Subject: a robot arm for machine loading

Hello,

We build loading equipment for small machine shops and sell it through regional dealers, who install and service it themselves. They need a six-axis industrial robot arm to stand between a conveyor and a machine tool. Please design one, complete with its cables, hoses and a pneumatic gripper. We expect to build 1,500 a year.

It must carry 20 kg, tool included, at a reach of 1.65 m from the swing axis to the wrist centre. The load's centre may lie 120 mm beyond the tool flange and 80 mm off its axis. The arm must swing through a full turn. We need 175°/s on the three main axes and 360, 360 and 500°/s at the wrist. It should return to a point within 0.05 mm. The gripper handles parts of up to 1.4 kg and mustn't drop them when air or power fails.

The robot works two shifts in coolant mist, in halls of up to 40 °C. After a stop, a fitter must be able to free one joint at a time at the robot. Ready to bolt down, with gripper, it may weigh 350 kg.

Our pedestal takes six M16 bolts from below, in three pairs 56 mm apart. One pair is 213 mm ahead of the swing axis. The others are 200 mm from it, at 108° to either side of the front. Tools follow ISO 9409-1-40-4-M6. Our cabinet supplies 400 V drives and 24 V through an M40 28-pin and an M23 12-pin plug, and there is air at 6 bar.

The works cost should stay near €15,000 without the cabinet. We are machine builders. We can't spend more than about €20,000 on any one mould, and our fitters work in pairs with one hoist to a bay.

Kind regards

The designer's answer:

**What the stretched arm asks of each joint**

1. **Link lengths.** The shoulder stands 150 mm ahead of the swing axis and the lower arm is 700 mm long. The wrist centre lies 795 mm ahead of the elbow and 115 mm above it. The reach is 150 + 700 + √(795² + 115²) = 1,653 mm.

2. **Torques.** At the wrist, the load's centre is √(205² + 80²) = 220 mm from the bend axis, so it asks 20 × 9.81 × 0.22 = 43 N m. The wrist's drives also react on each other through their gears: with the load's offset sideways, the bend drive holds 41 + 16 = 57 N m, the wrist's own weight included, and at worst the roll drive holds about 55. At the elbow, the load asks about 200 N m. Some 27 kg of forearm and wrist at about 0.5 m add 130.

| Axis | To hold, N m | Drive rated / peak, N m | Ratio | Motor rpm at full speed |
|---|---|---|---|---|
| Swing | none | 1,100 / 3,000 | 130 | 3,800 |
| Shoulder | 1,130 (estimate) | 1,190 / 3,000 | 141 | 4,110 |
| Elbow | 330 | 400 / 1,000 | 126 | 3,680 |
| Roll | 55 | 69 / 110 | 80 | 4,800 |
| Bend | 57 | 62 / 90 | 80 | 4,800 |
| Turn | 16 | 22 / 36 | 48 | 4,000 |

The swing axis only accelerates. With about 160 kg m² to turn (an estimate), 1,100 N m gives 6.9 rad/s² and full speed in 0.44 s.

The roll and bend motors have 20:1 gearboxes. With the turn motor's 16:1, the bend drive would be rated at 50 N m, too little for its 57, and the roll drive at just its 55. At 20:1 they reach 50 × 20 / 16 = 62 and 55 × 20 / 16 = 69. The controller keeps their peaks at 90 and 110 N m, to spare the gears. The bend's bevels work hardest: 57 N m puts 57 / 4 / 0.0102 = 1,400 N on teeth 15 mm wide. They press at about 1,100 MPa, and at 1,400 under the peak, where case-hardened steel bears about 1,500. How long they last is to be tested.

**Keeping weight away from the wrist**

3. **No balancer.** A counterweight 400 mm behind the shoulder that took half the load would weigh 565 / (9.81 × 0.4) = 144 kg. That would break the 350 kg limit, so a plain serial arm with a strong shoulder drive wins.

4. **Wrist motors behind the elbow.** Three gearmotors weigh 7.3 kg. Moved about 0.9 m out to the wrist, they would add 64 N m at the shoulder and use up its reserve of 60. They stay at the elbow. A hollow shaft and a shaft inside it carry bend and turn through the forearm.

5. **Iron below, aluminium beyond.** That reserve equals only 4 kg at the wrist, so the elbow housing, forearm, fork and tilt housing are A356. The base, frame and lower arm are ductile iron, which is stiff and cheap. The lower arm is a hollow casting with walls of 10 to 13 mm. It cranks 176 mm sideways between its seats, so the forearm lies in the plane of the swing axis. At 3,000 N m its middle section sees about 20 MPa in bending, so stiffness governs.

**Three large joints from few different parts**

6. **Reducers.** Bought cycloidal units include the axis bearings. They are rated at 1,470, 1,225 and 412 N m, above the drives' rated torques. The swing and shoulder units each take the same 94-tooth input wheel, driven by 26 teeth. The elbow motor sits directly on its reducer's axis.

7. **Motors.** Frameless motors of 3, 3 and 2 kW go into lengths of one extruded profile, with the same shields and cap. This serves the cost target. Each 16 N m brake holds 16 × 141 = 2,256 N m at the shoulder.

8. **Cables through the swing axis.** A motor on the axis would block the middle, so it stands 120 mm to one side. The cable trunk (30 mm) and air hose (12 mm) pass through an opening of 56 mm.

**A full turn that still ends at a stop**

9. A 24 mm screw head against a fixed 30 mm pin would lose about 8° at each end. The pin therefore rocks 16° each way in its pocket, and the stop comes 1.5° beyond the full turn. It bears the drive's peak of 3,000 / 0.184 = 16.3 kN. In an overrun it bends and is replaced, which spares the castings.

**A forearm that stays preloaded when warm**

10. The roll spindle runs in a 7013 and a 7012, back to back, with 129 mm between load centres. One large crossed-roller bearing would be shorter but dearer. Load and forearm make about 260 N m midway between them. With their weight, that is some 2.2 kN at the front bearing. Preload is 2.5 kN. The spacer is aluminium, so it grows as the aluminium housing eases its grip. When the arm runs 30 K warmer, 1.4 kN is left; how stiff the spindle then is has to be measured.

**Small backlash at an affordable price**

11. Strain-wave drives in the wrist would nearly remove backlash, but they cost more than spur and bevel gears. Gears win on price and are set at assembly: shims for the bevels, eccentric bushes and a sliding motor for the spurs, and a split wheel for the roll.

12. The bend axis still keeps 0.75 arcmin from its gearbox, 1.4 from the bevels and 0.85 from the spurs, about 3 in all. At the flange that is 85 mm × 0.00087 = 0.07 mm.

**A gripper that holds without air**

13. A spring closes the jaw through a cam, and air opens it. The spring gives 205 N closed and 320 N open. The 32 mm cylinder pulls back with 691 mm² × 0.6 MPa = 415 N. After friction about 140 N should reach the work. At a friction of 0.2, two faces then hold 56 N, about four times the weight of 1.4 kg.

**Mist, plugs and trapped people**

14. The gear rooms have lip seals, and the rear cover and connector plate have foam gaskets. A bulkhead parts the boards in the base from the drum. Both cabinet sockets sit on the plate. Six brake buttons sit there too, and they work only with an enable button 110 mm from the nearest. One hand spans that, but the enable button need only keep a stray knock from freeing a joint.

**How the pieces are made**

- Large or cored castings: sand moulds, with machining stock of 2.5 mm on the joint faces. At 1,500 a year this keeps each pattern cheap.
- Motor shields, caps and covers: gravity dies, with draft and simple cores. High-pressure dies would exceed the mould limit.
- Motor housings: sawn extrusion, bored and faced.
- Spur gears: 16MnCr5, hobbed, case-hardened and ground. Bevel gears are bought in lapped pairs.
- Shafts, spindle and trunnions: turned 42CrMo4 with ground seats. Only the wrist's cross shaft is 16MnCr5, case-hardened for its needle bearing.
- Plates: laser-cut. Gripper blocks: milled from bar.
- Bought: reducers, gearmotors, stators, brakes, resolvers, bearings, seals, valves and connectors.

**Order of assembly**

1. Join frame, swing reducer and base, then bolt the base to its floor plate with three M16, and the plate to an anchored stand, or the arm's weight can tip it.
2. Fit the cable sleeve, swing motor, shoulder reducer, gear cover and shoulder motor.
3. Add the dampers and the lower arm.
4. On a bench, build the elbow with its four motors and the forearm, then hoist it on as one unit. One pair of fitters can prepare it while the hoist is busy.
5. Build and shim the wrist separately, then slide it onto both drive gears and fix it with four M8.
6. Add the gripper, harness and hoses, then close the connector plate and rear cover.
7. Fill with oil, set the zero marks and run in.

For service, the wrist comes off whole, and the connector plate draws out on the harness's slack.

**Check against the brief**

- 20 kg at 1.65 m: the reach is met, at 1,653 mm. Holding 20 kg there for long is to be tested, since the shoulder has only 5% in hand on an estimated load.
- Load offsets: met by the roll and turn drives, which hold 55 N m of 69 and 16 of 22 in the worst pose. The bend drive holds 57 of its 62, partly on an estimated weight, so its heat in a long hold is to be tested.
- Full turn: met, ±180°.
- Speeds: met for each axis alone, below the motors' limits of 4,500 and 5,000 rpm. All three wrist axes at full speed can ask 16 × (3 × (83 + 60) + 60) = 7,800 rpm of the turn motor, and roll and bend together 20 × (4 × 60 + 60) = 6,000 rpm of the bend motor, so the controller then slows them. The main motors are rated at 3,000 rpm, so full speed and rated torque can't be held together for long.
- Return within 0.05 mm: missed when a point is approached from both sides (0.07 mm from the bend alone). So the buyer's controller must end each approach from the same side. From one side: to be tested.
- Gripper, 1.4 kg: to be tested. Holding without air or power: met at rest by the spring, with 56 N against 14. Whether a wet part slips when the brakes stop a moving arm is to be tested; if so, the jaws need ribbed faces.
- Two shifts, mist and 40 °C: to be tested.
- Freeing one joint: missed, since it is possible but not yet safe. The buttons work only while the cabinet supplies 24 V, so a battery there must back their supply when the mains fail. The cabinet is the buyer's, who has to agree to this. A freed shoulder or elbow drops the arm, perhaps onto the fitter, so the brake board must open either brake in short pulses, to be set by test. Pulses still lower the arm, so the hoist must take its weight first if anyone is pinned beneath. A freed roll or bend also turns the wrist joints beyond it, through their gears; we have to ask the buyer whether that will do.
- 350 kg: met, about 292 kg.
- Pedestal, tool flange, plugs and air: met, with six M16 threads in pairs 56 mm apart, 213 and 200 mm from the swing axis; four M6 on a 40 mm circle; 28 and 12 pins; and 415 N at 6 bar against the spring's 320.
- Mould limit and €15,000: not costed, so quotes for moulds and bought parts must come before release. Shared motor parts, the shared input wheel, sand moulds, gravity dies and the geared wrist serve them.

Weak spots that stay open:

- Leaning forward, the lower arm meets the base at about 147°, and at 124° over the rear box. The joint's range runs to 155°, so the buyer's controller must keep it out of there, or extra stops must go into the threads kept for them in the arm.
- The trunk twists 180° over 265 mm, or 680° a metre, close to what its screened pairs bear. It also bends tightly at some clamps. An endurance test must show its life; if pairs break, it needs more free length.
- Some casting lugs are much thicker than the walls that feed them. The foundry must work out feeders or chills for them, and the first pours need watching.

To be done next:

1. Work out the brake board's pulses and the cabinet's battery, which the model that follows lacks, and try them with 20 kg on the arm; the release waits for this.
2. Measure the return, with each point approached from one side.
3. Agree with the buyer what the controller must do: limit the wrist's torques and speeds, keep the arm off the base and approach from one side.

design.py (build123d, millimetres) builds the pieces and their assembly, and ends with product, the parts list, where each made piece names the folder of its shop programs. Its other words: bodies: what moves as one, the first standing still; joins: how the copies of a body hold; joints: a tree, each at 0 in the pose drawn; loops: pins that close a linkage; couples: gears, screws, belts and cables; springs: their two ends; order: each copy with the way it comes from, and how far; show: about six seconds of the product at work; stands: false if it is held, hung or bolted down; mounted: what a wall, door or bench holds; yearly: how many are made in a year; spec: the ratings, loads, sizes and flows of such a product; drives: what moves each axis; tools: tool points with their payload; harnesses: wires and cables with their ends, holds and runs, cut to length. Part 1 of 5:

FILE: design.py
"""Six-axis handling robot, 20 kg at 1.65 m, with its dress pack and a pneumatic gripper.

Each link has its own frame: X forward, Y to the robot's left, Z up, with all axes at zero.
A casting is modelled as it is poured, with its stock, and then machined by a list of cuts.
"""
import functools
import math
from collections import namedtuple
from contextlib import contextmanager

from build123d import *


# ---------------------------------------------------------------- axes and pose
SHOULDER_X, SHOULDER_Z = 150, 445
ARM_LENGTH, ELBOW_RISE, FOREARM_LENGTH, FLANGE_X = 700, 115, 795, 85
FLOOR_PLATE_T = 25
POSE = {"swing": -12, "shoulder": -26, "elbow": 44, "roll": 0, "bend": 72, "turn": 0}
RANGE = {"swing": (-180, 180), "shoulder": (-95, 155), "elbow": (-180, 75), "roll": (-400, 400), "bend": (-120, 120), "turn": (-400, 400)}
WRIST_AXES = ("roll", "bend", "turn")

BASE = Pos(0, 0, FLOOR_PLATE_T) * Rot(0, 0, 270 - POSE["swing"])
FRAME = BASE * Rot(0, 0, POSE["swing"])
ARM = FRAME * Pos(SHOULDER_X, 0, SHOULDER_Z) * Rot(0, POSE["shoulder"], 0)
ELBOW = ARM * Pos(0, 0, ARM_LENGTH) * Rot(0, POSE["elbow"], 0)
FORE = ELBOW * Pos(0, 0, ELBOW_RISE) * Rot(POSE["roll"], 0, 0)
WRIST = FORE * Pos(FOREARM_LENGTH, 0, 0)
TILT = WRIST * Rot(0, POSE["bend"], 0)
TOOL = TILT * Rot(POSE["turn"], 0, 0)

# ---------------------------------------------------------------- shop standards
STOCK = 2.5  # on the machined faces of castings
PRESS, K5, SLIP, PILOT_PLAY = 0.03, 0.01, 0.04, 0.05  # on the diameter: in hubs and in bearings, and the play of small pilots and of the reducers' h7 pilots in H7 seats
LEAD_IN = 0.5
SHRINK, SMALL_SHRINK = 0.02, 0.01  # on the diameter, in keyed hubs that go on warm: bores over 18, and under
WARM_FIT, FINE_PLAY = 0.04, 0.01  # on the diameter: large outer rings in aluminium, still tight 30 K warmer; the play of fine pilots
DOWEL_PLAY = 0.5  # each way along a dowel slot
SHIM = 0.5  # nominal; shims are picked in steps of 0.02
GASKET_T, GASKET_ROOM = 2, 1.35  # closed-cell foam, squeezed by a third when the metal faces meet
PITCH = {3: 0.5, 4: 0.7, 5: 0.8, 6: 1, 8: 1.25, 10: 1.5, 12: 1.75, 16: 2}  # ISO 261, coarse
CLEAR = {3: 3.4, 4: 4.5, 5: 5.5, 6: 6.6, 8: 9, 10: 11, 12: 13.5, 16: 18}  # ISO 273
HEAD = {3: 5.5, 4: 7, 5: 8.5, 6: 10, 8: 13, 10: 16, 12: 18, 16: 24}  # ISO 4762
SOCKET = {3: 2.5, 4: 3, 5: 4, 6: 5, 8: 6, 10: 8, 12: 10, 16: 14}
CENTRE = [(0, 0)]
CUT = Mode.SUBTRACT


# ---------------------------------------------------------------- sketching and features
def polar(radius, angle, centre=(0, 0)):
    return centre[0] + radius * math.cos(math.radians(angle)), centre[1] + radius * math.sin(math.radians(angle))


def ring(pcd, count, start=0, centre=(0, 0)):
    return [polar(pcd / 2, start + 360 * k / count, centre) for k in range(count)]


def grid(first, second):
    return [(a, b) for a in first for b in second]


def oblong(a0, a1, b0, b1, r):
    """The corner circles of a rounded rectangle."""
    return [(a1 - r, b0 + r, r), (a1 - r, b1 - r, r), (a0 + r, b1 - r, r), (a0 + r, b0 + r, r)]


def grown(circles, by):
    return [(a, b, r + by) for a, b, r in circles]


def swung(places, angle, centre=(0, 0)):
    """Spots or circles turned about the origin, then moved to a centre."""
    c, s = polar(1, angle)
    return [(centre[0] + a * c - b * s, centre[1] + a * s + b * c, *rest) for a, b, *rest in places]


def point(side, spot, level):
    """A spot is (y, z) across X, (x, z) across Y and (x, y) across Z; the level lies along that axis. An angle is the side +X, turned about Z; a rotation is +Z, turned by it."""
    a, b = spot
    if isinstance(side, Location):
        return (side * Pos(a, b, level)).position
    if not isinstance(side, str):
        return Vector(*swung([(level, a)], side)[0], b)
    return Vector({"X": (level, a, b), "Y": (a, level, b), "Z": (a, b, level)}[side[-1]])


def way(side):
    return point(side, (0, 0), -1 if side in ("-X", "-Y", "-Z") else 1)


def rising(side):
    """The way in which a side's levels grow."""
    return point(side, (0, 0), 1)


def plane(side, spot=(0, 0), level=0):
    return Plane(point(side, spot, level), point(side, (1, 0), 0), way(side))


def on(side, spot=(0, 0), level=0):
    """The place of a piece whose Z points to that side."""
    return plane(side, spot, level).location


def arcs(circles):
    """Start, middle and end of each arc of a taut band round circles (a, b, r), counter-clockwise; a negative radius is a hollow."""
    normals = []
    for (a, b, r), (c, d, s) in zip(circles, circles[1:] + circles[:1]):
        normals.append(math.degrees(math.atan2(d - b, c - a) - math.acos((r - s) / math.hypot(c - a, d - b))))
    found = []
    for (a, b, r), start, end in zip(circles, normals[-1:] + normals, normals):
        turn = (end - start) % 360 if r > 0 else -((start - end) % 360)
        found.append([polar(r, start + turn * part, (a, b)) for part in (0, 0.5, 1)])
    return found


def band(axis, circles, level):
    """The face inside that band, across an axis."""
    if len(circles) == 1:
        return Face(Wire.make_circle(circles[0][2], plane(axis, circles[0][:2], level)))
    corners = [[point(axis, p, level) for p in arc] for arc in arcs(circles)]
    edges = []
    for arc, following in zip(corners, corners[1:] + corners[:1]):
        if (arc[0] - arc[2]).length > 1e-6:
            edges.append(Edge.make_three_point_arc(*arc))
        edges.append(Edge.make_line(arc[2], following[0]))
    return Face(Wire(edges))


def pad(axis, circles, start, end, mode=Mode.ADD):
    extrude(band(axis, circles, start), end - start, dir=rising(axis), mode=mode)


def boss(axis, spots, d, start, end, mode=Mode.ADD):
    extrude([band(axis, [(*spot, d / 2)], start) for spot in spots], end - start, dir=rising(axis), mode=mode)


def blend(axis, sections, mode=Mode.ADD, smooth=False):
    """A loft through sections (level, circles)."""
    add(Solid.make_loft([band(axis, circles, level).outer_wire() for level, circles in sections], ruled=not smooth), mode=mode)


def crown(circles, level, radius, toward):
    """Sections that round a loft's end off to a level."""
    return [(level - toward * radius * (1 - math.sin(t)), grown(circles, radius * (math.cos(t) - 1))) for t in map(math.radians, (0, 22.5, 45, 67.5, 90))]


def spun(axis, profile, spot=(0, 0), mode=Mode.ADD):
    """A revolve of a closed profile of (radius, level) or (radius, level, fillet)."""
    wire = Wire.make_polygon([point(axis, (spot[0] + p[0], spot[1]), p[1]) for p in profile])
    section = Face(wire)
    for r, level, *radius in profile:
        if radius:
            corner = section.vertices().sort_by_distance(point(axis, (spot[0] + r, spot[1]), level))[0]
            section = section.fillet_2d(radius[0], [corner])
    revolve(section, Axis(point(axis, spot, 0), way(axis)), mode=mode)


Cut = namedtuple("Cut", "kind name where d top floor cored pitch", defaults=[0])


def faced(name, circles, top, floor, rim=0):
    """An open face; with a rim, there is metal only so far in from the outline."""
    return Cut("face", name, circles, 0, top, floor, rim)


def spigot(name, d, top, floor, cleared):
    """A face, cleared to a diameter, round a pilot that stays."""
    return Cut("spigot", name, CENTRE, d, top, floor, cleared)


def pocket(name, circles, top, floor):
    return Cut("pocket", name, circles, 0, top, floor, 0)


def recess(name, spots, d, top, floor, cored=0):
    """A round room; cored is the diameter of a hole that is there already."""
    return Cut("recess", name, spots, d, top, floor, cored)


def seat(name, spots, d, top, floor, cored=0):
    """A fine bore (H7 on its size) with a lead-in."""
    return Cut("seat", name, spots, d, top, floor, cored)


def bored(name, spots, d, top, floor):
    """A hole that is there already, taken to size by the boring head."""
    return Cut("bore", name, spots, d, top, floor, 0)


def groove(name, spots, d, top, floor, bore):
    """An undercut in the wall of a bore."""
    return Cut("groove", name, spots, d, top, floor, bore)


def drilled(name, spots, d, top, floor):
    return Cut("drill", name, spots, d, top, floor, 0)


def reamed(name, spots, d, top, floor):
    return Cut("ream", name, spots, d, top, floor, 0)


def dowel_slot(first, second, d, top, floor):
    """The second of two dowels stands in a slot that points to the first, so that their distance may vary"""
    turn = math.degrees(math.atan2(first[1] - second[1], first[0] - second[0]))
    return pocket("dowel slot", swung([(-DOWEL_PLAY, 0, d / 2), (DOWEL_PLAY, 0, d / 2)], turn, second), top, floor)


def sunk(name, spots, d, top, floor):
    """A flat-bottomed counterbore."""
    return Cut("sink", name, spots, d, top, floor, 0)


def tapped(name, spots, d, top, floor, pitch=None):
    return Cut("tap", name, spots, d, top, floor, 0, pitch or PITCH[d])


def chamfered(name, start, end, top, floor):
    """A straight edge of the top face, cut back at 45 degrees."""
    return Cut("chamfer", name, [start, end], 0, top, floor, 0)


def draw_thread(d, top, floor):
    """A tapped centre hole, DIN 332 D, for the bolt that draws a hub on or off without loading a bearing."""
    return tapped("draw thread", CENTRE, d, top, floor)


def zero_mark(spot, top, floor, d=4):
    """One of two dimples that stand in line across a joint when its axis is at zero."""
    return drilled("zero mark", [spot], d, top, floor)


def plug_hole(name, spots, top, floor):
    return tapped(name, spots, 10, top, floor, 1)


def pilot_hole(cut):
    """Diameter and full depth of the drilled hole under a cut."""
    depth = abs(cut.top - cut.floor)
    if cut.kind == "tap":
        return round(cut.d - cut.pitch, 1), depth + 3 * cut.pitch
    return round(cut.d, 1) - 0.15 if cut.kind == "ream" else cut.d, depth


def hole_tool(cut):
    """What a round cut takes away, from z = 0 downward."""
    r, depth = cut.d / 2, abs(cut.top - cut.floor)
    wall = [(r + LEAD_IN, 0), (r, -LEAD_IN), (r, -depth)] if cut.kind == "seat" else [(r, 0), (r, -depth)]
    tip = -depth
    if cut.kind in ("drill", "tap", "ream"):
        core, deep = pilot_hole(cut)
        wall += [(core / 2, -depth), (core / 2, -deep)] if deep > depth else []
        tip = -deep - core / 2 * math.tan(math.radians(20))
    return Solid.revolve(Face(Wire.make_polygon([(x, 0, z) for x, z in [(0, 0), *wall, (0, tip)]])), 360, Axis.Z)


def machine(cuts):
    """Takes the cuts of each side from the piece that is being built."""
    for side, listed in cuts.items():
        for cut in listed:
            if cut.kind in ("face", "pocket"):
                pad(side, cut.where, cut.top, cut.floor, CUT)
            elif cut.kind == "spigot":
                lead = math.copysign(LEAD_IN, cut.floor - cut.top)
                spun(side, [(cut.d / 2 - LEAD_IN, cut.top), (cut.d / 2, cut.top + lead), (cut.d / 2, cut.floor), (cut.cored / 2, cut.floor), (cut.cored / 2, cut.top)], mode=CUT)
            elif cut.kind == "chamfer":
                start, end = (point(side, spot, cut.top) for spot in cut.where)
                corners = [Plane(start, way(side), end - start).from_local_coords(p) for p in ring(2 * abs(cut.top - cut.floor), 4)]
                add(Solid.extrude(Face(Wire.make_polygon(corners)), end - start), mode=CUT)
            else:
                tool = hole_tool(cut)
                add([on(side, spot, cut.top) * tool for spot in cut.where], mode=CUT, clean=False)


def machined(casting, cores, *cut_lists):
    with BuildPart() as piece:
        add(casting)
        for core in cores:
            add(core, mode=CUT)
        for cuts in cut_lists:
            machine(cuts)
    return piece.part


def block(lo, hi):
    return Solid.make_box(*(b - a for a, b in zip(lo, hi)), Plane(lo))


def contour(steps, sign=1):
    """The (radius, z) corners of steps [z, d, z, d, ... z] with a lead-in on each edge; sign -1 for a bore."""
    levels, sizes, found = steps[::2], steps[1::2], []
    for k, d in enumerate(sizes):
        for end, inward in ((levels[k], 1), (levels[k + 1], -1)):
            beyond = sizes[:k] if inward > 0 else sizes[k + 1:]
            proud = d and all(size and sign * (d - size) > 2.5 * LEAD_IN for size in beyond)
            found += [(d / 2 - sign * LEAD_IN, end), (d / 2, end + inward * LEAD_IN)][::inward] if proud else [(d / 2, end)]
    return found


def stepped(outside, inside=None):
    """A turned shape along Z."""
    spun("Z", contour(outside) + contour(inside or [outside[0], 0, outside[-1]], -1)[::-1])


def turned(outside, inside=None, cuts=None):
    with BuildPart() as piece:
        stepped(outside, inside)
        machine(cuts or {})
    return piece.part


def plate(outline, t, holes):
    """A laser-cut plate on z = 0; holes are (spots, diameter)."""
    with BuildPart() as piece:
        pad("Z", outline, 0, t)
        for spots, d in holes:
            boss("Z", spots, d, 0, t, CUT)
    return piece.part


def gasket(outline, width):
    with BuildPart() as piece:
        pad("Z", outline, 0, GASKET_T)
        pad("Z", grown(outline, -width), 0, GASKET_T, CUT)
    return piece.part


# ---------------------------------------------------------------- gear teeth
PRESSURE_ANGLE = math.radians(20)
BACKLASH, SET_BACKLASH = 0.02, 0.005  # in modules, off the teeth of each gear, on fixed centres and in meshes that are set: a mesh has twice as much
KEYS = {12: (4, 1.8), 14: (5, 2.3), 17: (5, 2.3), 19: (6, 2.8), 25: (4, 1.8)}  # DIN 6885: width, and depth in the hub; 25 is a hollow shaft
Teeth = namedtuple("Teeth", "module count start end backlash", defaults=[BACKLASH])
Bevel = namedtuple("Bevel", "module count mate shift face bore front hub back")


def half_tooth(radius, module, count, shift, backlash):
    """Half the angle that an involute tooth takes up at a radius, in degrees."""
    base = module * count / 2 * math.cos(PRESSURE_ANGLE)
    roll = math.acos(min(base / radius, 1))
    thick = math.pi / 2 + 2 * shift * math.tan(PRESSURE_ANGLE) - backlash
    return math.degrees(thick / count + math.tan(PRESSURE_ANGLE) - PRESSURE_ANGLE - math.tan(roll) + roll)


def tip_d(teeth):
    return teeth.module * (teeth.count + 2)


def hobbed(teeth):
    """Cuts the gaps of a spur gear; a tooth points along X."""
    module, count, start, end, backlash = teeth
    pitch, step = module * count / 2, 360 / count
    root, out = pitch - 1.25 * module, pitch + 1.25 * module
    low = max(root, pitch * math.cos(PRESSURE_ANGLE))
    radii = (low, (low + out) / 2 - 0.1 * module, out)
    one = [polar(r, half_tooth(r, module, count, 0, backlash)) for r in (root, *radii)]
    two = [polar(r, step - half_tooth(r, module, count, 0, backlash)) for r in (root, *radii)]
    with BuildSketch(Plane.XY.offset(start)) as gap:
        with BuildLine():
            ThreePointArc(*one[1:])
            Line(one[-1], two[-1])
            ThreePointArc(*two[1:])
            Polyline(*([two[1], two[0], one[0], one[1]] if low > root else [two[1], one[1]]))
        make_face()
    cutter = Solid.extrude(gap.sketch.face(), (0, 0, end - start))
    add([Rot(0, 0, k * step) * cutter for k in range(count)], mode=CUT, clean=False)


def keyway(bore, start, end):
    width, depth = KEYS[bore]
    add(block((0, -width / 2, start), (bore / 2 + depth, width / 2, end)), mode=CUT)


def run_out(bore, level, outside):
    """The cross hole in which the slotting tool drops its chip, at the end of a blind keyway."""
    return {"+X": [drilled("keyway run-out", [(0, level)], KEYS[bore][0] + 1, outside / 2, bore / 2 - 2)]}


def key_floor(shaft):
    """How far the floor of a keyseat lies from the axis."""
    width, depth = KEYS[shaft]
    return shaft / 2 + depth - 0.3 - width


def keyseats(*keys):
    """Keys are (shaft, start, length)."""
    cuts = []
    for shaft, start, length in keys:
        r = KEYS[shaft][0] / 2
        cuts.append(pocket("keyseat", [(0, start + r, r), (0, start + length - r, r)], shaft / 2 + 0.5, key_floor(shaft)))
    return {"+X": cuts}


def keyed_gear(steps, teeth, key, cuts=None):
    """A spur gear; its keyway is (shaft, start, end)."""
    with BuildPart() as piece:
        stepped(*steps)
        hobbed(teeth)
        keyway(*key)
        machine(cuts or {})
    return piece.part


def through(steps):
    """The keyway along the whole of a plain bore."""
    start, bore, end = steps[1]
    return round(bore), start, end


def bevel_gear(gear, cuts=None):
    """A straight bevel gear with its apex at the origin and its hub toward +Z; a tooth points along X."""
    m, cone, step = gear.module, math.atan2(gear.count, gear.mate), 360 / gear.count
    length, virtual = m * math.hypot(gear.count, gear.mate) / 2, gear.count / math.cos(cone)
    tip, root, toe = (1 + gear.shift) * m, (gear.shift - 1.25) * m, 1 - gear.face / length

    def section(height, part=1):
        return part * (length * math.sin(cone) + height * math.cos(cone)), part * (length * math.cos(cone) - height * math.sin(cone))

    def ray(height, angle, part):
        """Where the line from the apex through a point of the back cone meets a plane across the first gap."""
        radius, level = section(height)
        through = Vector(*polar(radius, angle), level)
        return through * (part * length / through.dot(Vector(*polar(math.sin(cone), step / 2), math.cos(cone))))

    def gap(part):
        flank = [(h, half_tooth(m * virtual / 2 + h, m, virtual, gear.shift, SET_BACKLASH) / math.cos(cone)) for h in (root + k * 0.47 * m for k in range(6))]
        one, two, peak = [ray(h, angle, part) for h, angle in flank], [ray(h, step - angle, part) for h, angle in flank], ray(tip + m, step / 2, part)
        return Wire([Edge.make_spline(one), Edge.make_line(one[-1], peak), Edge.make_line(peak, two[-1]), Edge.make_spline(two[::-1]), Edge.make_line(two[0], one[0])])

    heel, inner = section(root - 0.5), section(root - 0.5, toe)
    with BuildPart() as piece:
        spun("Z", [(gear.bore / 2, gear.front), (inner[0] - 0.2, gear.front), inner, section(tip, toe), section(tip), heel,
                   (gear.hub / 2, heel[1]), (gear.hub / 2, gear.back), (gear.bore / 2, gear.back)])
        cutter = Solid.make_loft([gap(toe - 0.02), gap(1.02)], ruled=True)
        add([Rot(0, 0, k * step) * cutter for k in range(gear.count)], mode=CUT, clean=False)
        machine(cuts or {})
    return piece.part


# ---------------------------------------------------------------- standard parts
BEARINGS = {"6003": (17, 35, 10), "6007": (35, 62, 14), "6203": (17, 40, 12), "6204": (20, 47, 14), "6805": (25, 37, 7), "6806": (30, 42, 7), "6809": (45, 58, 7),
            "6903": (17, 30, 7), "7005": (25, 47, 12), "7012": (60, 95, 18), "7013": (65, 100, 18)}
BEARING_KINDS = {"6007": "-2RS, sealed and greased for life", "7012": " AC, 25 degrees", "7013": " AC, 25 degrees"}


def make_screw(d, length):
    """ISO 4762."""
    with BuildPart() as piece:
        spun("Z", [(0, -length), (0.4 * d, -length), (d / 2, 0.1 * d - length), (d / 2, 0), (HEAD[d] / 2, 0), (HEAD[d] / 2, 0.9 * d), (HEAD[d] / 2 - 0.1 * d, d), (0, d)])
        with BuildSketch(Plane.XY.offset(d)):
            RegularPolygon(SOCKET[d] / 2, 6, major_radius=False)
        extrude(amount=-0.55 * d, mode=CUT)
    return piece.part


def make_button_screw(d, length):
    """ISO 7380."""
    with BuildPart() as piece:
        spun("Z", [(0, -length), (0.4 * d, -length), (d / 2, 0.1 * d - length), (d / 2, 0), (0.9 * d, 0), (0.9 * d, 0.15 * d), (0.45 * d, 0.55 * d), (0, 0.55 * d)])
        with BuildSketch(Plane.XY.offset(0.55 * d)):
            RegularPolygon(0.31 * d, 6, major_radius=False)
        extrude(amount=-0.35 * d, mode=CUT)
    return piece.part


def make_ring(bore, outside, width):
    """A washer, shim, bush or disc on z = 0."""
    with BuildPart() as piece:
        spun("Z", [(bore / 2, 0), (outside / 2, 0), (outside / 2, width), (bore / 2, width)])
    return piece.part


def make_circlip(bore, outside, width, gap=2):
    # Without its eyes
    with BuildPart() as piece:
        add(make_ring(bore, outside, width))
        add(block((0, -gap / 2, 0), (outside, gap / 2, width)), mode=CUT)
    return piece.part


def make_bearing_spring():
    """A disc spring for a 6203, 0.2 higher than its room; its rim bears on the outer ring."""
    with BuildPart() as piece:
        spun("Z", [(19.8, 0), (19.8, 0.5), (12.75, SPRING_ROOM + 0.2), (12.75, SPRING_ROOM - 0.3)])
    return piece.part


def make_inner_ring(size):
    bore, outside, width = BEARINGS[size]
    return make_ring(bore, bore + 0.32 * (outside - bore), width)


def make_outer_ring(size):
    """With the balls and their cage."""
    bore, outside, width = BEARINGS[size]
    balls, land = (bore + 0.32 * (outside - bore)) / 2 + 0.03, (bore + 0.7 * (outside - bore)) / 2
    with BuildPart() as piece:
        spun("Z", [(balls, 0.3), (land, 0.3), (land, 0), (outside / 2, 0), (outside / 2, width), (land, width), (land, width - 0.3), (balls, width - 0.3)])
    return piece.part


def make_lip_seal(bore, outside, width):
    """DIN 3760, with the oversize of its rim and the undersize of its lip; the oil is toward +Z."""
    with BuildPart() as piece:
        r, out, lip = bore / 2, outside / 2 + 0.15, bore / 2 - 0.3
        spun("Z", [(r + 0.6, 0), (out, 0), (out, width), (out - 1.2, width), (out - 1.2, 1.2), (r + 1.8, 1.2), (r + 1.8, width - 0.5), (lip, width - 0.5), (lip, width - 1.5)])
    return piece.part


def make_end_cap(d):
    with BuildPart() as piece:
        r = d / 2 + 0.15
        spun("Z", [(0, 0), (r, 0), (r, 7), (r - 1.2, 7), (r - 1.2, 1.5), (0, 1.5)])
    return piece.part


def make_dowel(d, length):
    # ISO 2338; its m6 oversize is left out
    return turned([0, d, length])


def make_key(width, length):
    """DIN 6885 A, lying on x = 0 along Z."""
    with BuildPart() as piece:
        pad("X", [(0, width / 2, width / 2), (0, length - width / 2, width / 2)], 0, width)
    return piece.part


def make_locknut(thread, outside, width):
    """Slotted as DIN 981, with a locking insert."""
    with BuildPart() as piece:
        spun("Z", [(thread / 2, 0), (outside / 2 - 4, 0), (outside / 2, 2), (outside / 2, width), (thread / 2, width)])
        with PolarLocations(outside / 2, 4):
            Box(5, 6, 2 * width, mode=CUT)
    return piece.part


def make_oil_plug():
    """DIN 908, M10 x 1."""
    with BuildPart() as piece:
        spun("Z", [(0, -8), (5, -8), (5, 0), (7, 0), (7, 3), (0, 3)])
        with BuildSketch(Plane.XY.offset(3)):
            RegularPolygon(2.5, 6, major_radius=False)
        extrude(amount=-5, mode=CUT)
    return piece.part


def make_taper_plug():
    """DIN 906, M10 x 1; it seals in its thread."""
    with BuildPart() as piece:
        stepped([-8, 10, 0])
        with BuildSketch():
            RegularPolygon(2.5, 6, major_radius=False)
        extrude(amount=-4, mode=CUT)
    return piece.part


def make_damper():
    with BuildPart() as piece:
        spun("Z", [(0, -12), (4, -12), (4, 0), (15, 0), (15, 2), (13, 20, 4), (0, 20)])
    return piece.part


def make_hole_plug(d):
    with BuildPart() as piece:
        spun("Z", [(0, 0), (d / 2 - 1.5, 0), (d / 2 - 1.5, -7), (d / 2 - 0.3, -7), (d / 2 + 0.15, -6), (d / 2 + 0.15, 0), (d / 2 + 2, 0), (d / 2, 2.5), (0, 2.5)])
    return piece.part


def make_button_boot():
    """A membrane whose plunger ends 0.5 over a brake button."""
    with BuildPart() as piece:
        r = BUTTON_HOLE / 2 + 0.2
        spun("Z", [(0, -7.5), (1.5, -7.5), (1.5, 0.3), (2.75, 0.3), (2.75, -4.5), (r - 0.4, -4.5), (r + 0.3, -3.6), (r + 0.3, -PANEL_T), (r, -PANEL_T), (r, 0), (5.5, 0), (5.2, 1.1), (0, 1.1)])
    return piece.part


def make_socket(thread, collar, body, length):
    """A round panel socket; its thread points to -Z."""
    with BuildPart() as piece:
        spun("Z", [(0, -8), (thread / 2, -8), (thread / 2, 0), (collar / 2, 0), (collar / 2, 4), (body / 2, 4), (body / 2, length), (0, length)])
    return piece.part


# ---------------------------------------------------------------- cycloidal reducers
# z = 0 is the seat of the case's flange, and the output faces +Z.
Reducer = namedtuple("Reducer", "pilot sunk flange flange_t nose carrier output screw case_spots output_screw output_spots")
REDUCER_1 = Reducer(270, 8, 330, 18, 58, 230, 72, 12, ring(300, 12, 7), 12, ring(180, 12, 15))
REDUCER_2 = Reducer(182, 22, 221, 18, 33, 160, 41, 10, ring(202, 16), 10, ring(128, 12, 90)[1:])
REDUCER_3 = Reducer(128, 22, 159, 16, 26, 112, 34, 8, ring(144, 12, 15), 10, ring(88, 8, 270)[1:])
RATIO_1, RATIO_2, RATIO_3 = 36, 39, 126
DRAIN_AT, DRAIN_D = (0, -105), 8  # the oil way through the output of reducer 1
HUB_1, HUB_2 = 20, 28  # from the seat back to the face for the input wheel
HUB_D, HUB_PILOT, HUB_BORE, HUB_SPOTS = 112, 84, 72, ring(99, 6)
MOTOR_END = 19


def flipped(spots):
    return [(a, -b) for a, b in spots]


def make_reducer_case(unit):
    with BuildPart() as piece:
        r, bore = (unit.pilot - PILOT_PLAY) / 2, unit.carrier / 2
        spun("Z", [(bore, 0.5 - unit.sunk), (r, 0.5 - unit.sunk), (r, 0), (unit.flange / 2, 0), (unit.flange / 2, unit.flange_t), (r, unit.flange_t), (r, unit.nose),
                   (bore, unit.nose), (bore, unit.flange_t), (bore + 4, unit.flange_t), (bore + 4, 0), (bore, 0)])
        boss("Z", flipped(unit.case_spots), CLEAR[unit.screw], 0, unit.flange_t, CUT)
    return piece.part


def make_reducer_output(unit, hub, deep, bore=0, drain=None):
    with BuildPart() as piece:
        r = (unit.carrier - PILOT_PLAY) / 2
        spun("Z", [(hub / 2 + 0.03, 2 - unit.sunk), (r, 2 - unit.sunk), (r, 0.05), (r + 4, 0.05), (r + 4, unit.flange_t - 0.05), (r, unit.flange_t - 0.05),
                   (r, unit.output), (bore / 2, unit.output), (bore / 2, deep + 0.05), (hub / 2 + 2.03, deep + 0.05), (hub / 2 + 2.03, deep - 5.05), (hub / 2 + 0.03, deep - 5.05)])
        boss("Z", flipped(unit.output_spots), unit.output_screw, unit.output, unit.output - 2 * unit.output_screw, CUT)
        if drain:
            boss("Z", flipped([drain]), DRAIN_D, -unit.sunk, unit.output, CUT)
    return piece.part


def make_reducer_hub(back, deep, bore=0):
    """The input of a reducer that takes a wheel."""
    with BuildPart() as piece:
        r, pilot = HUB_D / 2, (HUB_PILOT - SLIP) / 2
        spun("Z", [(bore / 2, -back - 5), (pilot, -back - 5), (pilot, -back), (r, -back), (r, deep - 5), (r + 2, deep - 5), (r + 2, deep), (bore / 2, deep)])
        boss("Z", HUB_SPOTS, 6, -back, 12 - back, CUT)
    return piece.part


def make_reducer_input_shaft(back, deep):
    """The input gear of a reducer that sits on the motor's shaft."""
    with BuildPart() as piece:
        spun("Z", [(0, 38 - back), (MOTOR_END / 2 + 0.03, 38 - back), (MOTOR_END / 2 + 0.03, -back), (16, -back), (16, deep - 5), (18, deep - 5), (18, deep), (0, deep)])
        keyway(MOTOR_END, -back, 38 - back)
    return piece.part


# ---------------------------------------------------------------- motors of axes 1 to 3
# z = 0 is the mounting face, and the shaft points to -Z.
MOTOR_SIDE, MOTOR_FLAT, MOTOR_PILOT, SHIELD_T, SHIELD_PILOT, CAP_H = 116, 44, 95, 12, 100, 70
HOUSINGS = {"Long": 226, "Medium": 205, "Short": 120}
STATOR_D, STATOR_BORE, ROTOR_BORE = 98, 57, 25
MOTOR_SPOTS, BRAKE_SPOTS, TIE_SPOTS = ring(130, 4, 45), ring(62, 3, 60), ring(111, 4, 21)
MOTOR_SOCKET, FEEDBACK_SOCKET, LEAD_HOLES = (72, -12), (75, 12), grid((0,), (-43, 43))
EARTH_R, EARTH_TURN, SPRING_ROOM, FRONT_BEARING_Z = 44, -50, 0.75, 3
LUG_T = 0.8  # of a ring terminal
BRAKE_D, BRAKE_H, RESOLVER_H = 72, 30, 18
# The brake's pilot sits in a bore that is cut with the bearing's seat, and the resolver's in the brake; a dowel takes the brake's torque
BRAKE_PILOT, RESOLVER_PILOT, PILOT_H, BRAKE_DOWEL = 24, 32, 2.5, [polar(31, 120)]
MOTOR_OUTLINE = [c for turn in range(0, 360, 90) for c in swung([(MOTOR_SIDE / 2 - 7, side * (MOTOR_FLAT / 2 - 3), 7) for side in (-1, 1)], turn)]
EAR_OUTLINE = [(55, -32.5, -4), (79, -20, 8), (79, 20, 8), (55, 32.5, -4), *MOTOR_OUTLINE[2:]]  # with the terminal box

FRONT_SHIELD_CUTS = {
    "+Z": [faced("spigot end", [(0, 0, 56)], 20, SHIELD_T + 5), spigot("housing pilot", SHIELD_PILOT - SLIP, SHIELD_T + 5, SHIELD_T, 170),
           seat("bearing seat", CENTRE, 47, SHIELD_T + 5, FRONT_BEARING_Z), recess("shoulder", CENTRE, 40, FRONT_BEARING_Z, 2.5), recess("shaft way", CENTRE, 27, 2.5, 0),
           drilled("mounting holes", MOTOR_SPOTS, CLEAR[8], SHIELD_T, -3), drilled("tie holes", TIE_SPOTS, CLEAR[5], SHIELD_T, -3)],
    "-Z": [faced("pilot end", [(0, 0, 54)], -7, -4), spigot("mounting pilot", MOTOR_PILOT - SLIP, -4, 0, 170),
           seat("seal seat", CENTRE, 32, -4, 1), sunk("tie heads", TIE_SPOTS, 9.5, 0, 6)]}
REAR_SHIELD_CUTS = {
    "-Z": [faced("spigot end", [(0, 0, 56)], -7, -4), spigot("housing pilot", SHIELD_PILOT - SLIP, -4, 0, 190), seat("bearing seat", CENTRE, 40, -4, 8 + SPRING_ROOM),
           seat("brake pilot", CENTRE, BRAKE_PILOT, 8 + SPRING_ROOM, 15), drilled("tie holes", TIE_SPOTS, CLEAR[5], 0, 15), drilled("lead holes", LEAD_HOLES, 10, -4, 15),
           tapped("power socket", [MOTOR_SOCKET], 16, 0, 19, 1.5), tapped("feedback socket", [FEEDBACK_SOCKET], 12, 0, 17, 1)],
    "+Z": [faced("brake face", grown(oblong(-52, 81, -52, 52, 6), 12), 15, SHIELD_T), tapped("brake and earth screws", [*BRAKE_SPOTS, polar(EARTH_R, EARTH_TURN)], 4, SHIELD_T, 3),
           reamed("brake dowel", BRAKE_DOWEL, 4, SHIELD_T, SHIELD_T - 6)]}
CAP_CUTS = {"-Z": [faced("rim", grown(oblong(-52, 81, -52, 52, 6), 12), -2, 0), drilled("tie holes", TIE_SPOTS, CLEAR[5], 0, 34)],
            "+Z": [sunk("screw seats", TIE_SPOTS, 10, CAP_H, CAP_H - 2.5), drilled("tie holes", TIE_SPOTS, CLEAR[5], CAP_H - 2.5, 33)]}


def housing_cuts(length):
    return {side: [faced("end", [(0, 0, 68)], end + out, end, 22), seat("shield seat", CENTRE, SHIELD_PILOT, end, end - 6 * out, STATOR_D - 1),
                   bored("stator seat", CENTRE, STATOR_D + 0.1, end - 6 * out, length / 2 - out), tapped("tie screws", TIE_SPOTS, 5, end, end - 13 * out)] for side, end, out in (("-Z", 0, -1), ("+Z", length, 1))}


def motor_profile(length):
    with BuildPart() as piece:
        pad("Z", MOTOR_OUTLINE, -1, length + 1)
        boss("Z", CENTRE, STATOR_D - 0.7, -1, length + 1, CUT)
        boss("Z", ring(114, 4, 45), 4, -1, length + 1, CUT)  # a flute down each corner
    return piece.part


def make_motor_housing(length):
    return machined(motor_profile(length), [], housing_cuts(length))


def front_shield_casting():
    square = oblong(-MOTOR_SIDE / 2, MOTOR_SIDE / 2, -MOTOR_SIDE / 2, MOTOR_SIDE / 2, 12)
    with BuildPart() as piece:
        blend("Z", [(-1.5, square), (SHIELD_T + 1.5, grown(square, -0.6))])
        spun("Z", [(0, -5.5), (49, -5.5), (49.5, 0), (52, SHIELD_T), (51.5, SHIELD_T + 6.5), (0, SHIELD_T + 6.5)])
    return piece.part


def make_front_shield():
    return machined(front_shield_casting(), [], FRONT_SHIELD_CUTS)


def rear_shield_casting():
    with BuildPart() as piece:
        blend("Z", [(-1.5, EAR_OUTLINE), (SHIELD_T + 1.5, grown(EAR_OUTLINE, -0.5))])
        spun("Z", [(0, -5.5), (51.5, -5.5), (52, 0), (0, 0)])
    return piece.part


def make_rear_shield():
    return machined(rear_shield_casting(), [], REAR_SHIELD_CUTS)


def motor_cap_casting():
    with BuildPart() as piece:
        blend("Z", [(-1.5, EAR_OUTLINE), *crown(grown(EAR_OUTLINE, -1.8), CAP_H, 3, 1)])
        spun("Z", [(0, CAP_H - 1), (34, CAP_H - 1), (14, CAP_H + 10, 12), (0, CAP_H + 10)])
    return piece.part


def motor_cap_cores():
    with BuildPart() as room:
        blend("Z", [(-1.5, grown(EAR_OUTLINE, -3.5)), (CAP_H - 4, grown(EAR_OUTLINE, -5.8))])
        spun("Z", [(0, CAP_H - 5), (33, CAP_H - 5), (13, CAP_H + 6, 8), (0, CAP_H + 6)])
        for x, y in TIE_SPOTS:
            rib = [(x, y, 4.5), (1.2 * x, 1.2 * y, 9)]
            blend("Z", [(-1.5, rib), (CAP_H, grown(rib, 2.5))], CUT)
    return [room.part]


def make_motor_cap():
    return machined(motor_cap_casting(), motor_cap_cores(), CAP_CUTS)


def motor_shaft_steps(length):
    rear = SHIELD_T + length
    return [-40, MOTOR_END + 0.02, -6, 20 + K5, FRONT_BEARING_Z + 14, ROTOR_BORE + PRESS, rear - 4, 17 + K5, rear + SHIELD_T + BRAKE_H, 10.02, rear + SHIELD_T + BRAKE_H + RESOLVER_H]


MOTOR_KEY_AT, MOTOR_KEY = -36, 25
BRAKE_BORE, BRAKE_KEY_AT, BRAKE_KEY = 17, 2 * SHIELD_T + 4, 14


def motor_shaft_cuts(length):
    return keyseats((MOTOR_END, MOTOR_KEY_AT, MOTOR_KEY), (BRAKE_BORE, length + BRAKE_KEY_AT, BRAKE_KEY))


def make_motor_shaft(length):
    return turned(motor_shaft_steps(length), cuts=motor_shaft_cuts(length))


def make_stator(length):
    """A frameless stator with its end windings, in a housing of that length."""
    with BuildPart() as piece:
        r, bore, end = STATOR_D / 2, STATOR_BORE / 2, length - 24
        spun("Z", [(bore + 2, 8, 4), (r - 2, 8, 2), (r - 2, 22), (r, 22), (r, end - 14), (r - 2, end - 14), (r - 2, end), (bore + 2, end, 4),
                   (bore + 2, end - 14), (bore, end - 14), (bore, 22), (bore + 2, 22)])
    return piece.part


def make_rotor(length):
    return make_ring(ROTOR_BORE, STATOR_BORE - 1.6, length - 60)


def make_brake():
    pilot, bore = (BRAKE_PILOT - FINE_PLAY) / 2, RESOLVER_PILOT / 2
    with BuildPart() as piece:
        spun("Z", [(11, -PILOT_H), (pilot - 0.3, -PILOT_H), (pilot, 0.3 - PILOT_H), (pilot, 0), (BRAKE_D / 2, 0), (BRAKE_D / 2, BRAKE_H), (bore, BRAKE_H),
                   (bore, 11.2), (27, 11.2), (27, 5.8), (bore, 5.8), (bore, 2.5), (11, 2.5)])
        boss("Z", BRAKE_SPOTS, CLEAR[4], 0, BRAKE_H, CUT)
        boss("Z", BRAKE_DOWEL, 4 + SLIP, 0, 5.5, CUT)
    return piece.part


def make_brake_disc():
    with BuildPart() as piece:
        spun("Z", [(BRAKE_BORE / 2, 3), (14, 3), (14, 6), (26, 6), (26, 11), (14, 11), (14, 20), (BRAKE_BORE / 2, 20)])
        keyway(BRAKE_BORE, 3, 20)
    return piece.part


def make_resolver():
    pilot = (RESOLVER_PILOT - FINE_PLAY) / 2
    with BuildPart() as piece:
        spun("Z", [(10.4, -PILOT_H), (pilot - 0.3, -PILOT_H), (pilot, 0.3 - PILOT_H), (pilot, 0), (BRAKE_D / 2, 0), (BRAKE_D / 2, 3), (18.5, 3), (18.5, RESOLVER_H), (10.4, RESOLVER_H)])
        boss("Z", BRAKE_SPOTS, CLEAR[4], 0, 3, CUT)
    return piece.part


# ---------------------------------------------------------------- input gears of axes 1 and 2
WHEEL_TEETH, PINION_2_TEETH, PINION_1_TEETH = Teeth(2, 94, 0, 16), Teeth(2, 26, -39, -21), Teeth(2, 26, -121, -103)
MOTOR_OFFSET = WHEEL_TEETH.module * (WHEEL_TEETH.count + PINION_2_TEETH.count) / 2
WHEEL_WEB = 8
WHEEL_STEPS = [0, tip_d(WHEEL_TEETH), 16], [0, HUB_PILOT, WHEEL_WEB, 164, 16]
WHEEL_HOLES = {"-Z": [drilled("screw holes", HUB_SPOTS, CLEAR[6], 0, WHEEL_WEB + 1)]}
PINION_2_STEPS = [-39, tip_d(PINION_2_TEETH), -21, 35, -6], [-39, MOTOR_END, -6]
PINION_1_STEPS = [-121, tip_d(PINION_1_TEETH), -103, 42, -84, 35 + K5, -70, 33, -6], [-121, 26, -42, MOTOR_END, -6]
PINION_1_KEYWAY = (MOTOR_END, *PINION_1_STEPS[1][2::2])


def make_input_wheel():
    with BuildPart() as piece:
        stepped(*WHEEL_STEPS)
        hobbed(WHEEL_TEETH)
        machine(WHEEL_HOLES)
    return piece.part


def make_swing_pinion():
    return keyed_gear(PINION_1_STEPS, PINION_1_TEETH, PINION_1_KEYWAY)


def make_shoulder_pinion():
    return keyed_gear(PINION_2_STEPS, PINION_2_TEETH, through(PINION_2_STEPS))


# ---------------------------------------------------------------- base
BASE_BELLY, BASE_FLOOR, BASE_TOP, DECK_TOP, DECK_UNDER, BOX_TOP, BASE_REAR, FOOT_TOP = 8, 18, 140, 110, 86, 204, -335, 28
FEET = [(0, 285, 66, 245), (108, 262, 50, 232), (-108, 262, 50, 232)]
FOOT_SPOTS = [polar(bolt, angle) for angle, _, _, bolt in FEET]
FOOT_DOWELS = [swung([(bolt, 30)], angle)[0] for angle, _, _, bolt in FEET[1:]]
FRAME_UNDER = 176
REDUCER_1_FACE = FRAME_UNDER - REDUCER_1.output
BELLY_SPOTS, BELLY_DRAINS = ring(300, 6, 22), ring(268, 6, 52)
CLAMP_SPOTS = grid((-29, 29), (0,))
BASE_CLAMP_X, BASE_CLAMP_Z, BASE_EARTH, BASE_EARTH_X = -198, 43, (68, 44), -300
DRAIN_Z, DRAIN_MOUTH = 95, -202
# The stop of axis 1: a screw head under the frame rocks a pin to either end of its pocket in the base, a degree and a half past each end of the full turn.
# The pin bears the drive's peak of 16 kN. In an overrun it bends over the pocket's knee at about 44 kN, takes 860 J in 23 degrees, and is renewed
STOP_R, STOP_ANGLE, STOP_D, STOP_TILT, STOP_BEND, STOP_PLAY = 184, 139, 30, 16, 23, 1.5
STOP_PIVOT_Z, STOP_KNEE_Z, STOP_TOP, PIVOT_L = 50, 110, 173, 60
STOP_AT, STOP_SCREW_AT, STOP_PIVOT = polar(STOP_R, STOP_ANGLE), polar(STOP_R, STOP_ANGLE - 180), [(0, STOP_PIVOT_Z)]
# A bulkhead parts the boards and sockets from the drum, which is open above and drained below; trunk and hose pass it in grommets
BULKHEAD_X, BULKHEAD_T, TRUNK_HOLE, HOSE_HOLE = -170, 8, 50, 20
BUNDLE_AT, BUNDLE_D, TRUNK_D, WRIST_BUNDLE_D, HOSE_AT, HOSE_D, CLAMP_WALL = 8, 24, 30, 21, -17, 12, 4
TRUNK_WAY, HOSE_WAY = (BUNDLE_AT, BASE_CLAMP_Z + CLAMP_WALL + TRUNK_D / 2), (-64, 50)
PANEL_Z, PANEL_GASKET_W = 104, 4.5
PANEL_WINDOW = oblong(-82, 82, -73, 73, 8)
PANEL_SPOTS = grid((-91, 91), (-55, 55)) + grid((-50, 50), (-82, 82))
SLEEVE_D = 68
BASE_CUTS = {
    "-Z": [*[faced("foot", swung(oblong(175, tip + 8, -half - 12, half + 12, 16), angle), -STOCK, 0) for angle, tip, half, _ in FEET],
           faced("bottom plate seat", [(0, 0, 166)], BASE_BELLY - STOCK, BASE_BELLY - 0.5, 30),
           faced("gate", oblong(BASE_REAR - 14, BASE_REAR + 24, -30, 30, 12), -6, BASE_BELLY),
           faced("bolt ring", [(0, 0, 104)], DECK_UNDER - STOCK, DECK_UNDER, 66), dowel_slot(*FOOT_DOWELS, 12, 0, 14)],
    "+Z": [seat("reducer pilot", CENTRE, REDUCER_1.carrier, DECK_TOP, REDUCER_1_FACE, 80), seat("seal seat", CENTRE, 90, REDUCER_1_FACE, REDUCER_1_FACE - 10, 80)],
    "-X": [faced("connector plate seat", oblong(-112, 112, 0, 208, 20), BASE_REAR - STOCK, BASE_REAR, 42),
           faced("gasket rebate", swung(grown(PANEL_WINDOW, PANEL_GASKET_W), 0, (0, PANEL_Z)), BASE_REAR, BASE_REAR + GASKET_ROOM, 6),
           faced("earth seat", [(*BASE_EARTH, 11)], BASE_EARTH_X - 2, BASE_EARTH_X)]}
BASE_HOLES = {
    "-Z": [drilled("foot bolts", FOOT_SPOTS, CLEAR[16], 0, FOOT_TOP + 4), reamed("guide pin", FOOT_DOWELS[:1], 12, 0, 14),
           drilled("reducer bolts", REDUCER_1.output_spots, CLEAR[12], DECK_UNDER, REDUCER_1_FACE + 1), tapped("bottom plate", BELLY_SPOTS, 6, BASE_BELLY - 0.5, 21)],
    "+Z": [drilled("oil way", [DRAIN_AT], DRAIN_D, REDUCER_1_FACE, DRAIN_Z)],
    "-X": [tapped("connector plate", swung(PANEL_SPOTS, 0, (0, PANEL_Z)), 6, BASE_REAR, BASE_REAR + 11), tapped("earth screw", [BASE_EARTH], 6, BASE_EARTH_X, BASE_EARTH_X + 11),
           drilled("hose way", [HOSE_WAY], HOSE_HOLE, BULKHEAD_X - BULKHEAD_T - 1, BULKHEAD_X + 1)],
    "-Y": [plug_hole("drain plug", [(0, DRAIN_Z)], DRAIN_MOUTH - 4, DRAIN_MOUTH + 10), drilled("oil way", [(0, DRAIN_Z)], DRAIN_D + 0.5, DRAIN_MOUTH, DRAIN_AT[1] + 5)],
    "+Y": [zero_mark((0, 130), 188, 183.5)],
    STOP_ANGLE: [reamed("pivot", STOP_PIVOT, 12.03, STOP_R + 32, STOP_R - 36)]}
BASE_CUTS["+Z"] += [faced("bolt seat", [(*spot, 19)], FOOT_TOP + 3, FOOT_TOP) for spot in FOOT_SPOTS]


def stop_pocket():
    """The sections of the stop pin's pocket: room for its foot, the knee that it leans on, and the flare that it bends into."""
    r, bent = STOP_D / 2 + STOP_PLAY, STOP_TILT + STOP_BEND
    lean = (STOP_KNEE_Z - STOP_PIVOT_Z) * math.tan(math.radians(STOP_TILT))
    knee = lean + STOP_D / 2 / math.cos(math.radians(STOP_TILT))
    mouth = lean + (BASE_TOP - STOP_KNEE_Z) * math.tan(math.radians(bent)) + STOP_D / 2 / math.cos(math.radians(bent))
    return [(level, swung([(0, r - reach, r), (0, reach - r, r)], STOP_ANGLE, STOP_AT))
            for level, reach in ((BASE_BELLY, 23), (STOP_PIVOT_Z + 10, 23), (STOP_KNEE_Z, knee), (BASE_TOP, mouth))]


@functools.cache
def base_casting():
    box, (_, mouth) = oblong(BASE_REAR + 6, -110, -106, 106, 24), stop_pocket()[-1]
    with BuildPart() as piece:
        spun("Z", [(0, BASE_BELLY - STOCK), (160, BASE_BELLY - STOCK), (162, BASE_BELLY), (217, BASE_BELLY), (205, 95, 14), (181, BASE_TOP, 5), (0, BASE_TOP)])
        blend("Z", [(BASE_BELLY, grown(box, 4)), *crown(box, BOX_TOP, 20, 1)])
        spun("Z", [(0, DECK_TOP), (141, DECK_TOP, 4), (143, BASE_TOP), (214, BASE_TOP), (217, BOX_TOP + 5), (0, BOX_TOP + 5)], mode=CUT)
        pad("X", oblong(-100, 100, PANEL_Z - 91, PANEL_Z + 91, 22), BASE_REAR - STOCK, BASE_REAR + 30)
        blend("Z", [(BASE_BELLY, grown(mouth, 14)), (BASE_TOP + 2, grown(mouth, 11))])  # boss for the stop pin
        for angle, tip, half, _ in FEET:
            blend("Z", [(level, swung(oblong(150, reach, lean - half, half - lean, 10), angle)) for level, reach, lean in ((12, tip - 6, 0), (55, tip - 22, 1.5), (BASE_TOP - 1, 198, 5))])
            sole = oblong(185, tip, -half - 4, half + 4, 14)
            blend("Z", [(-STOCK, swung(grown(sole, -0.5), angle)), (BASE_BELLY, swung(sole, angle)), (18, swung(grown(sole, -0.5), angle)), (21, swung(grown(sole, -3), angle))])
            blend("Z", [(FOOT_TOP + 2, swung(oblong(204, 330, 17 - half, half - 17, 16), angle)), (BASE_TOP + 4, swung(oblong(168, 330, 14 - half, half - 14, 16), angle))], CUT)
        for angle in (36, 68, -36, -68):  # spanner notches under the reducer's bolts
            blend("Z", [(BASE_TOP - 11, swung(oblong(160, 230, -24, 24, 8), angle)), (BASE_TOP + 1, swung(oblong(158, 230, -27, 27, 8), angle))], CUT)
        blend("Z", [(BASE_BELLY, swung(oblong(190, 219, -48, 48, 6), 73)), (88, swung(oblong(190, 208, -44, 44, 6), 73))])  # pad for the rating plate
    return piece.part


@functools.cache
def base_cores():
    sections = stop_pocket()
    with BuildPart() as stop_room:
        blend("Z", [(-20, grown(sections[0][1], -1)), *sections, (BASE_TOP + 25, grown(sections[-1][1], -1))])
    with BuildPart() as room:
        spun("Z", [(0, -30), (138, -30), (140, BASE_BELLY), (140, BASE_FLOOR, 8), (206, BASE_FLOOR, 6), (195, 92, 10), (180, 120, 6), (153, 120, 6), (151, 95, 10), (110, 95, 4),
                   (102, DECK_UNDER - STOCK), (40, DECK_UNDER - STOCK), (40, DECK_TOP), (38, 150), (0, 150)])
        for angle, _, half, _ in FEET:
            blend("Z", [(16, swung(oblong(196, 330, 4 - half, half - 4, 22), angle)), (BASE_TOP, swung(oblong(158, 330, 4 - half, half - 4, 22), angle))], CUT)
        pad("X", oblong(-96, 96, BASE_FLOOR, 130, 14), -240, -158)
        pad("X", oblong(-96, 96, BASE_FLOOR, BOX_TOP - 10, 14), BASE_REAR + 18, -226)
        pad("X", swung(PANEL_WINDOW, 0, (0, PANEL_Z)), BASE_REAR - 30, BASE_REAR + 20)
        pad("Y", oblong(-10, 10, DRAIN_Z - 10, 135, 8), -215, -96, CUT)
        pad("X", [(*BASE_EARTH, 9), (BASE_EARTH[0], 10, 9)], BASE_EARTH_X + 1, BASE_EARTH_X + 18, CUT)
        boss("X", [BASE_EARTH], 16, BASE_EARTH_X - 2, BASE_EARTH_X + 2, CUT)
        blend("Z", [(level, grown(outline, 15)) for level, outline in sections], CUT)
        pad("Z", swung(oblong(140, 215, -72, 72, 10), STOP_ANGLE), STOP_KNEE_Z - 12, BASE_TOP, CUT)  # ties the knee to the deck
        boss("Z", [(BULKHEAD_X + 4, 92)], 22, 0, BASE_TOP, CUT)
        add(block((BULKHEAD_X - BULKHEAD_T, -150, 0), (BULKHEAD_X, 150, BASE_TOP)), mode=CUT)
        boss("X", [TRUNK_WAY], TRUNK_HOLE, BULKHEAD_X - BULKHEAD_T, BULKHEAD_X)
    return [room.part, stop_room.part]


def make_base():
    return machined(base_casting(), base_cores(), BASE_CUTS, BASE_HOLES)


ANCHOR_SPOTS = [spot for angle, _, _, bolt in FEET for spot in swung(grid([bolt - 32], (-28, 28)), angle)]  # for bolts from under the pedestal's top

FLOOR_PLATE_HOLES = {"+Z": [tapped("foot and pedestal bolts", FOOT_SPOTS + ANCHOR_SPOTS, 16, FLOOR_PLATE_T, -4), reamed("guide pins", FOOT_DOWELS, 12, FLOOR_PLATE_T, FLOOR_PLATE_T - 18)]}


def floor_plate_blank():
    with BuildPart() as piece:
        boss("Z", CENTRE, 360, 0, FLOOR_PLATE_T)
        for angle, tip, half, _ in FEET:
            pad("Z", swung(oblong(150, tip - 2, -half, half, 5), angle), 0, FLOOR_PLATE_T)
        boss("Z", CENTRE, 280, 0, FLOOR_PLATE_T, CUT)
    return piece.part


def make_floor_plate():
    return machined(floor_plate_blank(), [], FLOOR_PLATE_HOLES)


def make_bottom_plate():
    return plate([(0, 0, 160)], 2, [(BELLY_SPOTS, CLEAR[6]), (BELLY_DRAINS, 10)])


STOP_PIN_STEPS = [-16, STOP_D, STOP_TOP - STOP_PIVOT_Z]
STOP_PIN_HOLES = {"+X": [drilled("pivot", CENTRE, 12.2, STOP_D / 2, -STOP_D / 2)]}


def make_pivot_pin():
    return turned([0, 12, PIVOT_L], [0, 0, PIVOT_L - 12, 6, PIVOT_L])


def make_stop_pin():
    return turned(STOP_PIN_STEPS, cuts=STOP_PIN_HOLES)


# The connector plate and what it carries; spots are (y, z) from its middle.
PANEL_T, STANDOFF_H, BOARD_T = 3, 10, 1.6
POWER_SOCKET, SIGNAL_SOCKET, AIR_INLET, BATTERY_AT = (40, -34), (-14, -46), (HOSE_WAY[0], HOSE_WAY[1] - PANEL_Z), (-20, -10)
EXHAUST_PORT = [(22, 0)]  # beside the inlet: the valve blows off outside the base
MEASURING_BOARD, MEASURING_AT = (104, 64), (-26, 37)
BRAKE_BOARD, BRAKE_AT = (50, 76), (53, 31)
# One button for each axis, with 13 mm between their boots; the enable button, which must be held with it, is for the other hand.
BUTTON_PITCH, BUTTON_HOLE, ENABLE_AT = 24, 8, (-67, -10)
BUTTONS = swung(grid((-BUTTON_PITCH / 2, BUTTON_PITCH / 2), (-BUTTON_PITCH, 0, BUTTON_PITCH)), 0, (0, 3))
NUT_PLATE_T, NUT_PLATE_SPOTS = 10, grid((-14, 14), (0,))
NUT_PLATE_SCREWS = swung(NUT_PLATE_SPOTS, 0, (0, BASE_CLAMP_Z - NUT_PLATE_T / 2 - PANEL_Z))


def board_spots(size):
    return grid((4 - size[0] / 2, size[0] / 2 - 4), (4 - size[1] / 2, size[1] / 2 - 4))


STANDOFF_SPOTS = swung(board_spots(MEASURING_BOARD), 0, MEASURING_AT) + swung(board_spots(BRAKE_BOARD), 0, BRAKE_AT)
BATTERY_SPOTS = grid((-24, 24), (0,))


def make_connector_plate():
    return plate(oblong(-100, 100, -91, 91, 22), PANEL_T, [(PANEL_SPOTS, CLEAR[6]), (STANDOFF_SPOTS + swung(BATTERY_SPOTS, 0, BATTERY_AT), CLEAR[3]), ([POWER_SOCKET], 40.3),
                                                           ([SIGNAL_SOCKET], 20.3), ([AIR_INLET, ENABLE_AT], 16.3), (swung(EXHAUST_PORT, 0, AIR_INLET), 10.3),
                                                           (swung(BUTTONS, 0, BRAKE_AT), BUTTON_HOLE), (NUT_PLATE_SCREWS, CLEAR[5])])


def make_connector_gasket():
    return gasket(grown(PANEL_WINDOW, PANEL_GASKET_W), PANEL_GASKET_W)


def make_measuring_board():
    w, h = MEASURING_BOARD
    return plate(oblong(-w / 2, w / 2, -h / 2, h / 2, 2), BOARD_T, [(board_spots(MEASURING_BOARD), 3.2)])


def make_brake_board():
    w, h = BRAKE_BOARD
    return plate(oblong(-w / 2, w / 2, -h / 2, h / 2, 2), BOARD_T, [(board_spots(BRAKE_BOARD), 3.2)])


def make_hex_nut(thread, flats, height):
    with BuildPart() as piece:
        with BuildSketch():
            RegularPolygon(flats / 2, 6, major_radius=False)
            Circle(thread / 2, mode=CUT)
        extrude(amount=height)
    return piece.part


def make_solenoid_valve():
    """Its inlet is the bulkhead thread, with the exhaust beside it; the body lies toward +Z."""
    with BuildPart() as piece:
        pad("Z", oblong(-14, 32, -14, 14, 3), 0, 44)
        boss("Z", EXHAUST_PORT, 10, 0, 9, CUT)
        pad("Z", oblong(-11, 11, 10, 28, 2), 12, 40)
        boss("Z", CENTRE, 16, -14, 0)
        boss("Z", CENTRE, 8, -14, 44, CUT)
    return piece.part


def make_battery():
    with BuildPart() as piece:
        pad("Z", oblong(-29, 29, -11, 11, 3), 0, 28)
        boss("Z", BATTERY_SPOTS, 3, 0, 7, CUT)
    return piece.part


# ---------------------------------------------------------------- frame
SHOULDER = (SHOULDER_X, SHOULDER_Z)
TABLE_R, TABLE_TOP, GEAR_ROOM_TOP, PEDESTAL_TOP, MOTOR_1_Z = 180, 232, 218, 286, 316
MOTOR_1_AT, MOTOR_1_TURN = polar(MOTOR_OFFSET, 112), 170
MOTOR_2_AT = (SHOULDER_X - MOTOR_OFFSET, SHOULDER_Z)  # behind the hub
HUB_R, HUB_FACE, WEB_FACE, FRAME_BACK, REDUCER_2_SEAT, GEAR_COVER_T = 122, -85, -126, -163, -113, 16
PEDESTAL = [(46, -46, 12), (46, 46, 12), (-46, 46, 11), (-112, 18, 16), (-100, -8, 24), (-46, -46, 12)]  # about motor 1
PEDESTAL_SCREWS, PEDESTAL_DOWELS = [(-114, 18), (-104, -16)], [(-24, 48), (48, -24)]
SLEEVE_SPOTS = ring(78, 3, 30)
GEAR_COVER = [(*SHOULDER, 113), (-16, SHOULDER_Z + 54, 18), (-16, SHOULDER_Z - 54, 18)]
GEAR_COVER_SPOTS = [polar(106, angle, SHOULDER) for angle in (0, 55, 110, -55, -110)] + [(4, SHOULDER_Z + 67), (4, SHOULDER_Z - 67)]
GEAR_COVER_DOWELS = [(45, SHOULDER_Z + 72), (45, SHOULDER_Z - 72)]
FRAME_CLAMP_AT, FRAME_CLAMP_TURN, FRAME_CLAMP_Z = (109, 138), 50, 222
# The trunk clamp leans outward on the falling side of the trunk's arch, under the lower arm even when that has crushed its rear damper
TRUNK_CLAMP_AT, TRUNK_CLAMP_TURN, TRUNK_CLAMP_Z, TRUNK_CLAMP_LEAN = (-112, 10), 62, 288, 20
TRUNK_SIDE = Rot(0, 0, TRUNK_CLAMP_TURN + 180) * Rot(TRUNK_CLAMP_LEAN, 0, 0)
TRUNK_SEAT = Pos(*TRUNK_CLAMP_AT, TRUNK_CLAMP_Z) * TRUNK_SIDE
*TRUNK_SPOT, TRUNK_LEVEL = (TRUNK_SIDE.inverse() * TRUNK_SEAT).position
FRAME_TIE, FRAME_TIE_Y = (-68, 244), 173.5
LEDGE_Z, BUTTRESS_X = 350, 74
REAR_DAMPER, FRONT_DAMPER = (-40, -104), (-104, 313)
GAUGE_SEATS, GAUGE_R = {20: 219, 30: 210, 42: 198}, 166  # angle and height of the calibration tool's seats; screws guard their threads
FRAME_PLUG = [polar(84, 10)]
GEAR_FLOOR, WHEEL_ROOM, PINION_ROOM = -138, 198, 64  # the gear room of axis 2 is machined all over


def by_motor_1(places):
    return swung(places, MOTOR_1_TURN, MOTOR_1_AT)
